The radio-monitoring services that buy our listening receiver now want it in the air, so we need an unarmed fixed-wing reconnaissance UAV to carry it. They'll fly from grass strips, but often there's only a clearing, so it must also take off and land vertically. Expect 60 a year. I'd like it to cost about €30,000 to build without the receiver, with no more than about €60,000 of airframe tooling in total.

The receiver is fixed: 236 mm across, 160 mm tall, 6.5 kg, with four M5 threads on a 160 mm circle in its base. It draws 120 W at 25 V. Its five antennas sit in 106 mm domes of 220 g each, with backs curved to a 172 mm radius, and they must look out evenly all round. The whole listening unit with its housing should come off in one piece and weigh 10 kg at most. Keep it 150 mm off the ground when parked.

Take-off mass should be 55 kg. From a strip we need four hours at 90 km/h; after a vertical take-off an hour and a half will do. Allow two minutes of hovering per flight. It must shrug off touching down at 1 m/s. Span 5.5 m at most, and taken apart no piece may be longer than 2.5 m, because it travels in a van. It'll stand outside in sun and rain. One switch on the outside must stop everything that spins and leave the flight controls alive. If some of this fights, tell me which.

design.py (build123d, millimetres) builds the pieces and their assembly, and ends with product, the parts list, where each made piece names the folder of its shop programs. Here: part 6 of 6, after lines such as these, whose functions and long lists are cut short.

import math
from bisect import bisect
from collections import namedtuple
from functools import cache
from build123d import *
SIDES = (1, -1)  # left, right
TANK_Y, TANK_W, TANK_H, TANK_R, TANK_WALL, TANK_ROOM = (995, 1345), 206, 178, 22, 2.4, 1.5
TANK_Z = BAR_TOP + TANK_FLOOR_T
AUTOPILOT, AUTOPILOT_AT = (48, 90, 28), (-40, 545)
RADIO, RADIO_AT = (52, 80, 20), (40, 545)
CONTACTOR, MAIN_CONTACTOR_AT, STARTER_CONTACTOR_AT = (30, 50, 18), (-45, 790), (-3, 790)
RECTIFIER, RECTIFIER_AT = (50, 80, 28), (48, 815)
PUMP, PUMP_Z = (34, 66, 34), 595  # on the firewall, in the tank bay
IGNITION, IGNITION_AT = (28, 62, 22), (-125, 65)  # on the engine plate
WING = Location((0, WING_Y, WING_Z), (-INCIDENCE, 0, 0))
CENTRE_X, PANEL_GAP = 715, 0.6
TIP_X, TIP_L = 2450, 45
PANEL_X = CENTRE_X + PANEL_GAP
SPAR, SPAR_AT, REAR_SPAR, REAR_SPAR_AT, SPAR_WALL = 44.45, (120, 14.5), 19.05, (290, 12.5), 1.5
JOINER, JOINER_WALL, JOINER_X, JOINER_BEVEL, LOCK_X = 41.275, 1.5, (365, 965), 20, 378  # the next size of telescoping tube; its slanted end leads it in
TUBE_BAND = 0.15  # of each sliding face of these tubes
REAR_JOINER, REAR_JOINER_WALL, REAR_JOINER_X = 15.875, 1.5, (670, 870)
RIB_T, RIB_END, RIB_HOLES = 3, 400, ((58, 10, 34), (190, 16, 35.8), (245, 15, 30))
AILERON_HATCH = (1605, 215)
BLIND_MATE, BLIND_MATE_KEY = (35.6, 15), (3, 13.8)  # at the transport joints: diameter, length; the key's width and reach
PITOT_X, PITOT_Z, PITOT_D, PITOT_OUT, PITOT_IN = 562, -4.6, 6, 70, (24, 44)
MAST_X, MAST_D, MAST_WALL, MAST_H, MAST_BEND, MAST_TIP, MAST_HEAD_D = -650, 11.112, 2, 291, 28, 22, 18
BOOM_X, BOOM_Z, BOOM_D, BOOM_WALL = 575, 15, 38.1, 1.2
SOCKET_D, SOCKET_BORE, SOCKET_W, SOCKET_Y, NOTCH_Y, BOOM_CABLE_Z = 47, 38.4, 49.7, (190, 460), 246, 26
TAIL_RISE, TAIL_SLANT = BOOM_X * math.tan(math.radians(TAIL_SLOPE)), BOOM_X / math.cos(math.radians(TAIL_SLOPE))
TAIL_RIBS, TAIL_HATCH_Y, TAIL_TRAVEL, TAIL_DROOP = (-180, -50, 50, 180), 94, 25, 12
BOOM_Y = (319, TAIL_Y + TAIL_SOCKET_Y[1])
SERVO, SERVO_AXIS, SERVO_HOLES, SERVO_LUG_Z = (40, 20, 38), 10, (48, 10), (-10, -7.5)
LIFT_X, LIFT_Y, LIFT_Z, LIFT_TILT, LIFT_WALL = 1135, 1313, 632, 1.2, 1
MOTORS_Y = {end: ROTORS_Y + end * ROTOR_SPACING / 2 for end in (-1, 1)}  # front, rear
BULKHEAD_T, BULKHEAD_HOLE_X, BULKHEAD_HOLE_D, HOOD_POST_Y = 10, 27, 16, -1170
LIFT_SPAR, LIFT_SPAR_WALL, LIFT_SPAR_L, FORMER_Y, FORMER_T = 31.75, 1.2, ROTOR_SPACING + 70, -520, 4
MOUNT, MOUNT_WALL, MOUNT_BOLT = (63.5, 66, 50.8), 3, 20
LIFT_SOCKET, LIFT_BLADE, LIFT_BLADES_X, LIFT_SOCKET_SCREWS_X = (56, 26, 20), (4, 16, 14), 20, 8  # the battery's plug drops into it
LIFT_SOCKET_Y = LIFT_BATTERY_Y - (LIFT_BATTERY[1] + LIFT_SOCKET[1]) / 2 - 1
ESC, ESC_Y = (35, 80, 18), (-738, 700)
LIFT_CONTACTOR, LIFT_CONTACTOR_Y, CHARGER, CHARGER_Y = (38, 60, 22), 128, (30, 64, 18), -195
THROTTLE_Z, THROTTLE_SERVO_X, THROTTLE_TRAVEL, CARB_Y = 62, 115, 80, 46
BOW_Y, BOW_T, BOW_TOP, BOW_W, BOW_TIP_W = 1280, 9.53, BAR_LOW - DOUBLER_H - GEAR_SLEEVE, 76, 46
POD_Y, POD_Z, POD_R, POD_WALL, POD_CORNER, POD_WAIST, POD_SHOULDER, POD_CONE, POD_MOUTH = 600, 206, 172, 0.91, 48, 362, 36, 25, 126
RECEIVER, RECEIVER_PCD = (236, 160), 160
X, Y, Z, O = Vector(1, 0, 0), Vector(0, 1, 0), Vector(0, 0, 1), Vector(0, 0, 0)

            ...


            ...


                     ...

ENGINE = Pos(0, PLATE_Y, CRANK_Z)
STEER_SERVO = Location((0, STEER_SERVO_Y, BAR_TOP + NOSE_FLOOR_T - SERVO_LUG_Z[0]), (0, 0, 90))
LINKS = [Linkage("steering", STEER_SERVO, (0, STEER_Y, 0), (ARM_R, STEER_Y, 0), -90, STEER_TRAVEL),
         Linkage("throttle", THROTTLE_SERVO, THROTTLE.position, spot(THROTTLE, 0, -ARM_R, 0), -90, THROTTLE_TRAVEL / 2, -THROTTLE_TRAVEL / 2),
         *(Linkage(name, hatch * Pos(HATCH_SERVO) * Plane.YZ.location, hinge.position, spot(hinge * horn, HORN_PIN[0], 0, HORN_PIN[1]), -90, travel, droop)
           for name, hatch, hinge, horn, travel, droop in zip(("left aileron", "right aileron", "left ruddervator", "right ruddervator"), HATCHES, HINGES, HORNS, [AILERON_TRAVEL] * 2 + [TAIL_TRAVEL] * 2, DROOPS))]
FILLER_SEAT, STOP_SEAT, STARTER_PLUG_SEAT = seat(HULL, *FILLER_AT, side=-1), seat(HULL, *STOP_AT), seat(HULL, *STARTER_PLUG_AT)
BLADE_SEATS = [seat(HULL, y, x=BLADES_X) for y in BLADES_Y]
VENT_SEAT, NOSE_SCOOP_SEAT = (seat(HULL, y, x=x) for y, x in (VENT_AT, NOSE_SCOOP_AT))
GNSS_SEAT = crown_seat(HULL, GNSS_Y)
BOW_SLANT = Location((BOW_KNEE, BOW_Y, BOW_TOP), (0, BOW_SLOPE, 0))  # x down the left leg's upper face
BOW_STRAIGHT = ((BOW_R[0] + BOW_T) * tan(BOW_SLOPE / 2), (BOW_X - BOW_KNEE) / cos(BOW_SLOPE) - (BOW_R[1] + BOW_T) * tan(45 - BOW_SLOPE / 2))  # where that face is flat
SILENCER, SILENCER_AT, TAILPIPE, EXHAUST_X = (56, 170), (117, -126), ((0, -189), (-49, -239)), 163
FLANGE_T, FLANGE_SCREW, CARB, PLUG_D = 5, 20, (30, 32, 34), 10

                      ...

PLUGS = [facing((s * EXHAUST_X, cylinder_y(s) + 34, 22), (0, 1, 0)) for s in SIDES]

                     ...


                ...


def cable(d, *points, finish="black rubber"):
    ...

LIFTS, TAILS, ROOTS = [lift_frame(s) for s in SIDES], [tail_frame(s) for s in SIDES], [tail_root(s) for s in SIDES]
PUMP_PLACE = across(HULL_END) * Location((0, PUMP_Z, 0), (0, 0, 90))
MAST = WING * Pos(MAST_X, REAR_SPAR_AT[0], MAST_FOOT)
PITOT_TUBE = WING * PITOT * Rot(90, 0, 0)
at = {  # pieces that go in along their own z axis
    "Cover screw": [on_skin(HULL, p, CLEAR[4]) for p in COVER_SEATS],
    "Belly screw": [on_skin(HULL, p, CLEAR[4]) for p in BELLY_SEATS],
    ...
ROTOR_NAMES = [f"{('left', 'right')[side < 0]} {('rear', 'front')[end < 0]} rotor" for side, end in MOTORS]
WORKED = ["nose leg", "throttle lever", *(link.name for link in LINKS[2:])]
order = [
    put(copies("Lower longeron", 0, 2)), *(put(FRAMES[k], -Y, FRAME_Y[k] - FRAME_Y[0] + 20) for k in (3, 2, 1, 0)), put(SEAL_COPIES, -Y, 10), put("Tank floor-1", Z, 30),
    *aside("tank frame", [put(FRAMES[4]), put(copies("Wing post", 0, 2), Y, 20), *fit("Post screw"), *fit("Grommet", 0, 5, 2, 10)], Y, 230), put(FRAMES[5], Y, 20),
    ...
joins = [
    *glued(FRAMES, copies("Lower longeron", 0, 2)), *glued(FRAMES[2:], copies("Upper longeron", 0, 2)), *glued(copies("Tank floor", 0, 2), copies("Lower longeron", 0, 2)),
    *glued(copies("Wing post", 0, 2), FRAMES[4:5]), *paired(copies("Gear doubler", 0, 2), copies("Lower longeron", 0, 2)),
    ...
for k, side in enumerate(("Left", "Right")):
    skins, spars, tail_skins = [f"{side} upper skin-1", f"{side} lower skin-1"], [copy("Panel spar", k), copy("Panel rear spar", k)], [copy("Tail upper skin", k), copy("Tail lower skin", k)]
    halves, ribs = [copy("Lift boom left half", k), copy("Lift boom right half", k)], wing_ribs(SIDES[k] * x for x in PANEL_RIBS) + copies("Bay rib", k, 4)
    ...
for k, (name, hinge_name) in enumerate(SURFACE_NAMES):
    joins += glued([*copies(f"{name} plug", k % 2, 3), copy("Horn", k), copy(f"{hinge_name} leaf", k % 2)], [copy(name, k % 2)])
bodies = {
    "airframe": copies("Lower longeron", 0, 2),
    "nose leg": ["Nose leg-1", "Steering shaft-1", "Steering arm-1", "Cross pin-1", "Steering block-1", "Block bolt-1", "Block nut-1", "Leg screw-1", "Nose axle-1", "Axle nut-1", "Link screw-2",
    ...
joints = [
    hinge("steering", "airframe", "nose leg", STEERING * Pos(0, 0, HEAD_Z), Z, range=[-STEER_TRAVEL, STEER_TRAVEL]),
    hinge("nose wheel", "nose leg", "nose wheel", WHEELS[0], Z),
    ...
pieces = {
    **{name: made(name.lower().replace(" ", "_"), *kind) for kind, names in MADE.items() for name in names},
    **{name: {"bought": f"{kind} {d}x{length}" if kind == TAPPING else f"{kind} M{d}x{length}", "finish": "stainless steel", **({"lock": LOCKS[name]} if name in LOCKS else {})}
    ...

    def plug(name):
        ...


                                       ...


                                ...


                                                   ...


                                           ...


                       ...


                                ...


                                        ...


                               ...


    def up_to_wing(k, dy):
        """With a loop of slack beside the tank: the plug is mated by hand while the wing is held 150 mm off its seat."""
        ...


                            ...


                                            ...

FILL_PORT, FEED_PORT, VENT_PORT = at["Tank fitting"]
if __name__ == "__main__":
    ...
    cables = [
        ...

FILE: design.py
        cable(6, *socket(CONTACTOR, STARTER_CONTACTOR_AT, 0, 8)[::-1], (22, 799, 580), *socket(RECTIFIER, RECTIFIER_AT, 0, -14), finish="red rubber"),
        cable(3, *plug("starter"), (18, 745, 566), *socket(CONTACTOR, STARTER_CONTACTOR_AT, 5, -1)),
        cable(6, *socket(RECTIFIER, RECTIFIER_AT, 0, 14)[::-1], (100, 920, 600), *through_seal("generator"), *through_firewall(1, -3, -3), *within(ENGINE, (78, -8, 28), (76, 14, 28), (58, 34, 22), (38, 40, 18))),
        cable(3, *socket(AUTOPILOT, AUTOPILOT_AT, 6, 10)[::-1], (-14, 620, 596), (8, 745, 600), *socket(RECTIFIER, RECTIFIER_AT, -8, 0)),
        cable(3, *plug("throttle"), (70, 690, 580), *through_slots(1, 619), *through_seal("throttle"), *through_firewall(1, 3, 3), *within(ENGINE, (92, -20, 44), (THROTTLE_SERVO_X - SERVO_AXIS, -20, THROTTLE_Z))),
        cable(4, *plug("ignition"), (-90, 722, 556), *through_slots(-1, 556), *through_seal("ignition"), *through_firewall(-1, 3, 3),
              *within(ENGINE, (-92, -8, 32), (-98, 16, 32), (-112, 40, 48), (IGNITION_AT[0] + 8, IGNITION[2] + 2, IGNITION_AT[1]))),
        cable(3, *within(ENGINE, (IGNITION_AT[0] + 13, IGNITION[2] + 2, IGNITION_AT[1] - 3), (-102, 32, 52), (-72, 28, 12), (-40, 28, -12.8))),
        cable(3, *plug("ignition"), (-90, 722, 600), *through_slots(-1, 624), *through_seal("pump"), (-112, 1340, 640), (-70, 1364, 644), *within(PUMP_PLACE, (PUMP[0] / 2 + 14, 22, 20), (PUMP[0] / 2, 20, 20))),
        *(cable(5, *within(ENGINE, (IGNITION_AT[0] - 5 * s, IGNITION[2] + 2, IGNITION_AT[1]), (IGNITION_AT[0] - 5 * s, 50, 72), (-100 if s > 0 else -150, 112, 72), (s * (EXHAUST_X - 10), cylinder_y(s) + 56, 62)), spot(ENGINE * p, 0, 0, 22) + Z * 11, finish="blue rubber") for s, p in zip(SIDES, PLUGS)),
        cable(3, *plug("engine line"), (90, 724, 560), *through_slots(1, 556), *through_seal("engine line", (3,)), *inside(STOP_SEAT)[::-1]),
        cable(4, *plug("lift line"), (90, 724, 566), *through_slots(1, 561), *through_seal("lift line", (3,)), *inside(STOP_SEAT)[::-1]),
        cable(4, *inside(STOP_SEAT), (130, 1040, 540), *through_grommet(0, 3.8, -2.6, (4,)), (118, 1296, 544), *inside(STARTER_PLUG_SEAT)[::-1]),
        cable(3, *socket(CONTACTOR, MAIN_CONTACTOR_AT, 5, 0)[::-1], (0, 850, 584), (100, 920, 556), *through_seal("main loop"), (114, 1296, 540), *inside(STARTER_PLUG_SEAT)[::-1]),
        cable(8, *plug("receiver"), (-24, POD_Y + 70, 568), (-4, POD_Y + 22, 556), (-4, POD_Y + 12, 520), (-4, POD_Y + 8, 470), (-4, POD_Y, POD_Z + POD_WALL + RECEIVER[1] + 16)),
        cable(4, *socket(RADIO, RADIO_AT, -6, 14)[::-1], (16, POD_Y + 6, 556), (12, POD_Y + 12, 520), (8, POD_Y + 8, 470), (6, POD_Y, POD_Z + POD_WALL + RECEIVER[1] + 16)),
        *(cable(4, *within(p, (0, 0, 0), (0, 0, RECEIVER[0] / 2 - POD_R))) for p in at["Dome"]),
        cable(6, *plug("autopilot"), (-42, 600, 572), *socket(AUTOPILOT, AUTOPILOT_AT, 0, 16)),
        cable(4, *plug("radio"), (44, 600, 566), *socket(RADIO, RADIO_AT, 6, 14)),
        cable(3, *socket(AUTOPILOT, AUTOPILOT_AT, 6, 0)[::-1], (0, 545, 572), *socket(RADIO, RADIO_AT, -8, 0)),
        # The satellite antenna's lead has a loop of slack, so that the cover lifts clear of the frames before it is unplugged
        cable(3, *inside(GNSS_SEAT), (0, 600, 780), (12, 640, 745), (50, 695, 720), (80, 660, 690), (50, 560, 680), (-10, 500, 665), (-46, 510, 620), *socket(AUTOPILOT, AUTOPILOT_AT, -6, 0)),
        cable(3, *plug("steering"), (-4, 600, 548), (0, 470, 540), (0, 400, 510), (0, 350, 492), spot(STEER_SERVO, SERVO[0] - SERVO_AXIS, 0, -30)),
        *(cable(3, *inside(p), *((19 - 6 * k, y, 483) for y in (1195, 1165) if y < p.position.Y), (10 - 6 * k, 1100, 480), (-96, 1078 + 6 * k, 480), (-120 - 8 * k, 1056, 504), (-125 - 10 * k, 1030, 548),
                *through_seal(lead, (3,))[::-1], *through_slots(-1, 563 + 5 * k)[::-1], (-90, 700, 580 + 5 * k), (20, 600, 590 + 5 * k), *socket(RADIO, RADIO_AT, -6 * k, -14))
          for k, (p, lead) in enumerate(zip(BLADE_SEATS, ("front blade", "rear blade")))),
        cable(3, *socket(RADIO, RADIO_AT, 8, -6)[::-1], (0, 640, 610), *through_slots(-1, 614), *through_seal("mast"), *up_to_wing(1, 6)),
        cable(3, in_wing(1, 4, 0), *along_wing(-1, 0, 200, 190, 21), *along_wing(-1, 200, -MAST_X - 20, 183, 24), *within(WING, (MAST_X + 20, 190, 16), (MAST_X, 250, -3), (MAST_X, 284, -3)),
              *within(MAST, O, (0, 0, 10), *((0, MAST_BEND * (1 - cos(a)), MAST_H + MAST_BEND * sin(a)) for a in range(0, 91, 15)), (0, MAST_BEND + MAST_TIP, MAST_H + MAST_BEND))),
        *(cable(3, *socket(AUTOPILOT, AUTOPILOT_AT, 2 * s, -16)[::-1], (20, 640, 620 + 2 * s), *through_slots(1, 568 + 2 * s), *through_seal(lead), *up_to_wing(0, -7 + 1.6 * s), finish="white rubber")
          for s, lead in zip(SIDES, ("pitot", "static"))),
        *(cable(3, in_wing(0, -4 + 2 * s, -6), *within(WING, *((x + 2 * s, y, z) for x, y, z in ((58, 176, 14), (62, 162, 6), (68, 150, -7), (74, 142, -11.5), (80, 94, -12.5), (90, 70, 2)))),
                *along_wing(1, 0, 200, RIB_HOLES[0][0] + 2 * s, RIB_HOLES[0][1]), *along_wing(1, 200, PITOT_X - 10, 66 + 2 * s, 6), spot(WING, PITOT_X - 2, 68 + 2 * s, 2), spot(PITOT_TUBE, s, 0, -PITOT_IN[1] - 10), finish="white rubber") for s in SIDES),
        cable(6, inside(FILLER_SEAT)[0], (-127, 1028, 711), (-124, 1045, 702), (-112, 1054, 699), (-92, 1052, 704), (-70, 1040, 722), *within(FILL_PORT, (0, 0, 30), (0, 0, 16)), finish="yellow rubber"),
        cable(5, *within(FEED_PORT, (0, 0, -8), (0, 0, -60)), (0, TANK_Y[1] - 160, TANK_Z + 30), (0, TANK_Y[1] - 70, TANK_Z + TANK_WALL + 3), finish="yellow rubber"),
        cable(6, *within(FEED_PORT, (0, 0, 16), (0, 0, 30)), (-24, 1046, 728), (-70, 1066, 712), (-98, 1076, 692), (-118, 1090, 660), *through_grommet(2, 0, 3, (4,)), (-114, 1340, 568), (-80, 1364, 580),
              *within(PUMP_PLACE, (-8, PUMP[1] / 2 + 14, 20), (-8, PUMP[1] / 2, 20)), finish="yellow rubber"),
        cable(5, *within(PUMP_PLACE, (8, PUMP[1] / 2, 22), (10, PUMP[1] / 2 + 18, 22)), *through_firewall(-1, -3, -3)[1:], *within(ENGINE, (-76, -8, 30), (-72, 16, 32), (-44, 40, 68), (-CARB[0] / 2, CARB_Y, 68)), finish="yellow rubber"),
        cable(5, *within(VENT_PORT, (0, 0, 40), (0, 0, 50)), (62, 1046, 746), (80, 1062, 722), (98, 1076, 692), (118, 1090, 660), *through_grommet(0, 1.5, 4.3, (4,)), (118, 1260, 510), *within(VENT_SEAT, (0, 0, -14), (0, 0, 8)),
              (130, BOW_Y + BOW_W / 2 + 3, BOW_TOP - BOW_T / 2), *within(BOW_SLANT, (BOW_STRAIGHT[0], BOW_W / 2 + 3, -BOW_T / 2), (170, BOW_W / 2 - 1, -BOW_T / 2)))]
    for k, s in enumerate(SIDES):
        f, top, motor_z = LIFTS[k], LIFT_SPAR / 2 + ESC[2] + 2, -LIFT_SPAR / 2 - MOUNT[2] - 5
        level, hole_x = LIFT_SPAR / 2 + 12, BULKHEAD_HOLE_X
        socket_front, contactor_ends = LIFT_SOCKET_Y - LIFT_SOCKET[1] / 2, [LIFT_CONTACTOR_Y + e * LIFT_CONTACTOR[1] / 2 for e in (-1, 1)]
        on_contactor = lambda x, dy: (x, LIFT_CONTACTOR_Y + dy, LIFT_SPAR / 2 + LIFT_CONTACTOR[2] + 2)
        on_charger = lambda x, dy: (x, CHARGER_Y + dy, LIFT_SPAR / 2 + CHARGER[2] + 2)
        lead_in = lambda link: within(link.servo, (SERVO[0] - SERVO_AXIS + 12, 0, -32), (SERVO[0] - SERVO_AXIS, 0, -32))
        beside_battery = lambda side, z: [(side * x, y, z) for x, y in ((hole_x, 178), (hole_x, 205), (30, 250), (30, 590), (hole_x, 627), (hole_x, 653))]
        boom_loop = [at_boot(2 + k, 0), *within(f, *((0, y, z) for y, z in ((-96, 63), (-106, 48), (-96, 32), (-60, 26), (66, 26))))]  # slack, to mate the plug before the boom is lifted home
        panel_plug, harness = PANEL_X + BLIND_MATE[1], ("left wing", "right wing")[k]
        cables += [
            cable(7, *plug(harness), (s * 96, 720, 596), *through_slots(s, 604), *through_seal(harness), *up_to_wing(k, 0 if s > 0 else -2)),
            cable(6, in_wing(k, s * 4, -3), spot(WING, s * 82, 186.5, 16), *along_wing(s, 0, 200, 186.5, 14), *along_wing(s, 200, CENTRE_X - 20, 183, 10), spot(WING, s * (CENTRE_X - BLIND_MATE[1]), 185, 12)),
            cable(4, spot(WING, s * panel_plug, 185, 10), *along_wing(s, panel_plug, AILERON_HATCH[0] - 20, 183, 10), *within(WING, (s * (AILERON_HATCH[0] - 60), 215, 18), (s * (AILERON_HATCH[0] - 34), 262, 12)), *lead_in(LINKS[2 + k])),
            cable(4, spot(WING, s * panel_plug, 194, 16), *along_wing(s, panel_plug, LIFT_X - 20, 194, 16), spot(WING, s * (LIFT_X - 12), 192, 18), in_wing(2 + k, 0, 0)),
            cable(3, in_wing(k, s * 4, 5), *along_wing(s, 0, 200, 194.5, 14), *along_wing(s, 200, BOOM_X - 40, 200, 12),
                  *within(WING, (s * (BOOM_X - 24), 204, 14), (s * (BOOM_X - 4), 230, 23), *((s * BOOM_X, y, BOOM_CABLE_Z) for y in (250, 262, BOOM_Y[0] - BLIND_MATE[1])))),
            cable(3, *within(WING, *((s * BOOM_X, y, BOOM_CABLE_Z) for y in (BOOM_Y[0] + PANEL_GAP + BLIND_MATE[1], BOOM_Y[1] - 60)), (s * BOOM_X, BOOM_Y[1] - 16, BOOM_CABLE_Z - 2)),
                  *within(ROOTS[k], (0, 84, 3)), *within(TAILS[k], *((s * x, 100, 0) for x in (TAIL_SLANT / 2 - 24, TAIL_RIBS[-1], 50)), (s * 36, 124, 2)), *lead_in(LINKS[4 + k])),
            cable(4, *boom_loop, *within(f, (0, 82, 34), (0, 96, 48), (0, 110, 50), on_contactor(3, -10))),
            cable(4, *within(f, on_contactor(-5, -2), (-12, 112, 50), (-25, 86, 38), (-25, 60, 30), (-25, -150, 30), (-14, -172, 46), on_charger(-3, 8))),
            cable(3, *within(f, on_charger(-3, -8), (-10, -226, 46), (-18, -500, 46), (-8, ESC_Y[0] + 56, top + 10), (-4, ESC_Y[0] + 10, top))),
            cable(4, *within(f, (11, CHARGER_Y + CHARGER[1] / 2, level), (24, -146, 30), (25, 60, 30), (25, 160, 36), (21, 184, 32), (21, socket_front, 30)), finish="red rubber"),
            cable(3, *within(f, on_contactor(4, 8), (16, 142, 50), (31, 152, 38), (30, 164, 14), *beside_battery(1, 4.5), (28, 668, 22), (16, 680, 43), (4, ESC_Y[1] - 8, top)))]
        for side, colour in zip(SIDES, ("red rubber", "black rubber")):  # plus, minus
            cables += [cable(10, *within(f, *((side * 9, y, level + 1) for y in (socket_front, contactor_ends[1]))), finish=colour),
                       cable(8, *within(f, (side * LIFT_CONTACTOR[0] / 2, LIFT_CONTACTOR_Y + 4, level - 2), (side * 26, LIFT_CONTACTOR_Y + 10, 21), (side * 28, contactor_ends[1] - 4, 8), *beside_battery(side, -2.5),
                                        (side * 28, 678, 8), (side * 25, ESC_Y[1] - 6, 19), (side * ESC[0] / 2, ESC_Y[1], level - 4)), finish=colour),
                       cable(8, *within(f, (side * LIFT_CONTACTOR[0] / 2, contactor_ends[0] + 16, level - 2), (side * 29, 92, 20), (side * 30, 60, 18), (side * 30, -150, 20),
                                        (side * 8, -500, 40), (side * 8, ESC_Y[0] + 90, level + 4), (side * 8, ESC_Y[0] + ESC[1] / 2, level)), finish=colour)]
        for d, x, side, dy in ((6.5, 10.5, 1, 8), (6.5, 3.5, 1, -2), (6.5, -3.5, -1, -2), (3, -9, -1, 7)):  # three phases and the encoder: down both sides of the spar in front, and round its end behind
            front, rear, base = MOTORS_Y[-1], MOTORS_Y[1], math.sqrt(35 ** 2 - 4 * x * x)
            cables += [cable(d, *within(f, (x, ESC_Y[0] - ESC[1] / 2, level), (x, -790, 34), (x, -815, 34), (x, front + 125, 34), (side * 26, front + 80 + dy, 12), (side * 24, front + 60 + dy, -50), (2 * x, front + base, motor_z))),
                       cable(d, *within(f, (x, ESC_Y[1] + ESC[1] / 2, level), (x, 748, 27), (x, 775, 27), (x, rear + 36, 26), (x, rear + 62, 14), (x, rear + 72, -10), (1.5 * x, rear + 72, -40), (2 * x, rear + 60, -63), (2 * x, rear + base, motor_z)))]

    # Spars, doubler and joiners are drawn telescoping tube: the faces that slide are gauged, and each joiner is paired with its spars before it is bonded into the panel
    def gauged(x, across): return {"features": [{"at": numbers(Vector(x, 0, 0) + side * s * across / 2), "place": TUBE_BAND} for side in (Y, Z) for s in SIDES]}

    tolerances = {"Joiner": gauged(CENTRE_X, JOINER), "Rear joiner": gauged(CENTRE_X + 20, REAR_JOINER), "Spar doubler": gauged(0, JOINER),
                  **{name: gauged(CENTRE_X + dx, size - 2 * SPAR_WALL) for name, size, dx in (("Centre spar", SPAR, -20), ("Centre rear spar", REAR_SPAR, -20), ("Panel rear spar", REAR_SPAR, 20))}}

    product = {
        "name": "Twin-boom reconnaissance UAV with lift rotors and receiver pod",
        "yearly": 60,
        "pieces": pieces,
        "bodies": bodies,
        "joins": joins,
        "joints": joints,
        "loops": [{"between": [f"{link.name} rod", worked], "at": numbers(link.eyes[1].position), "axis": numbers(link.axis)} for link, worked in zip(LINKS, WORKED)],
        "drives": [{"joint": "propeller", "by": ["Engine-1", "Crankshaft-1"], "rated": 6, "peak": 7, "speed": 42000},
                   *({"joint": name, "by": [copy("Lift motor", k), copy("Lift motor bell", k)], "rated": 9, "peak": 13, "speed": 33000} for k, name in enumerate(ROTOR_NAMES)),
                   *({"joint": link.name, "by": [copy("Servo", k), copy("Servo arm", k)], "rated": 2 * ratio, "peak": 3 * ratio, "speed": round(300 / ratio, -1)}
                     for k, (link, ratio) in enumerate(zip(LINKS, (1, 1, 1.75, 1.75, 1.25, 1.25))))],  # each linkage's lowest ratio
        "rolls": {"along": [0, -1, 0], "wheels": [["nose wheel", "Nose tyre-1"], ["left wheel", "Main tyre-1"], ["right wheel", "Main tyre-2"]]},
        "balances": True,
        "cables": cables,
        "tolerances": tolerances,
        "order": order,
        "show": [{"move": {"left aileron": 30, "right aileron": -30, "left ruddervator": 37, "right ruddervator": -13, "steering": 30, "propeller": 540}, "seconds": 1.2},
                 {"move": {"left aileron": -10, "right aileron": 10, "left ruddervator": -13, "right ruddervator": 37, "steering": -30, "propeller": 1260}, "seconds": 1.2},
                 {"move": {"left aileron": 10, "right aileron": -10, "left ruddervator": 12, "right ruddervator": 12, "steering": 0, "throttle": 40, "propeller": 2160}, "seconds": 0.8},
                 {"move": {"throttle": 80, "propeller": 5760, "roll": 900, "left ruddervator": 24, "right ruddervator": 24, **{name: hand * 2520 for name, hand in zip(ROTOR_NAMES, (1, -1, -1, 1))}}, "seconds": 2.8, "steady": True}],
        "spec": {"size": [2 * (TIP_X + TIP_L), None, None], "grams": 55000, "volts": 25}}
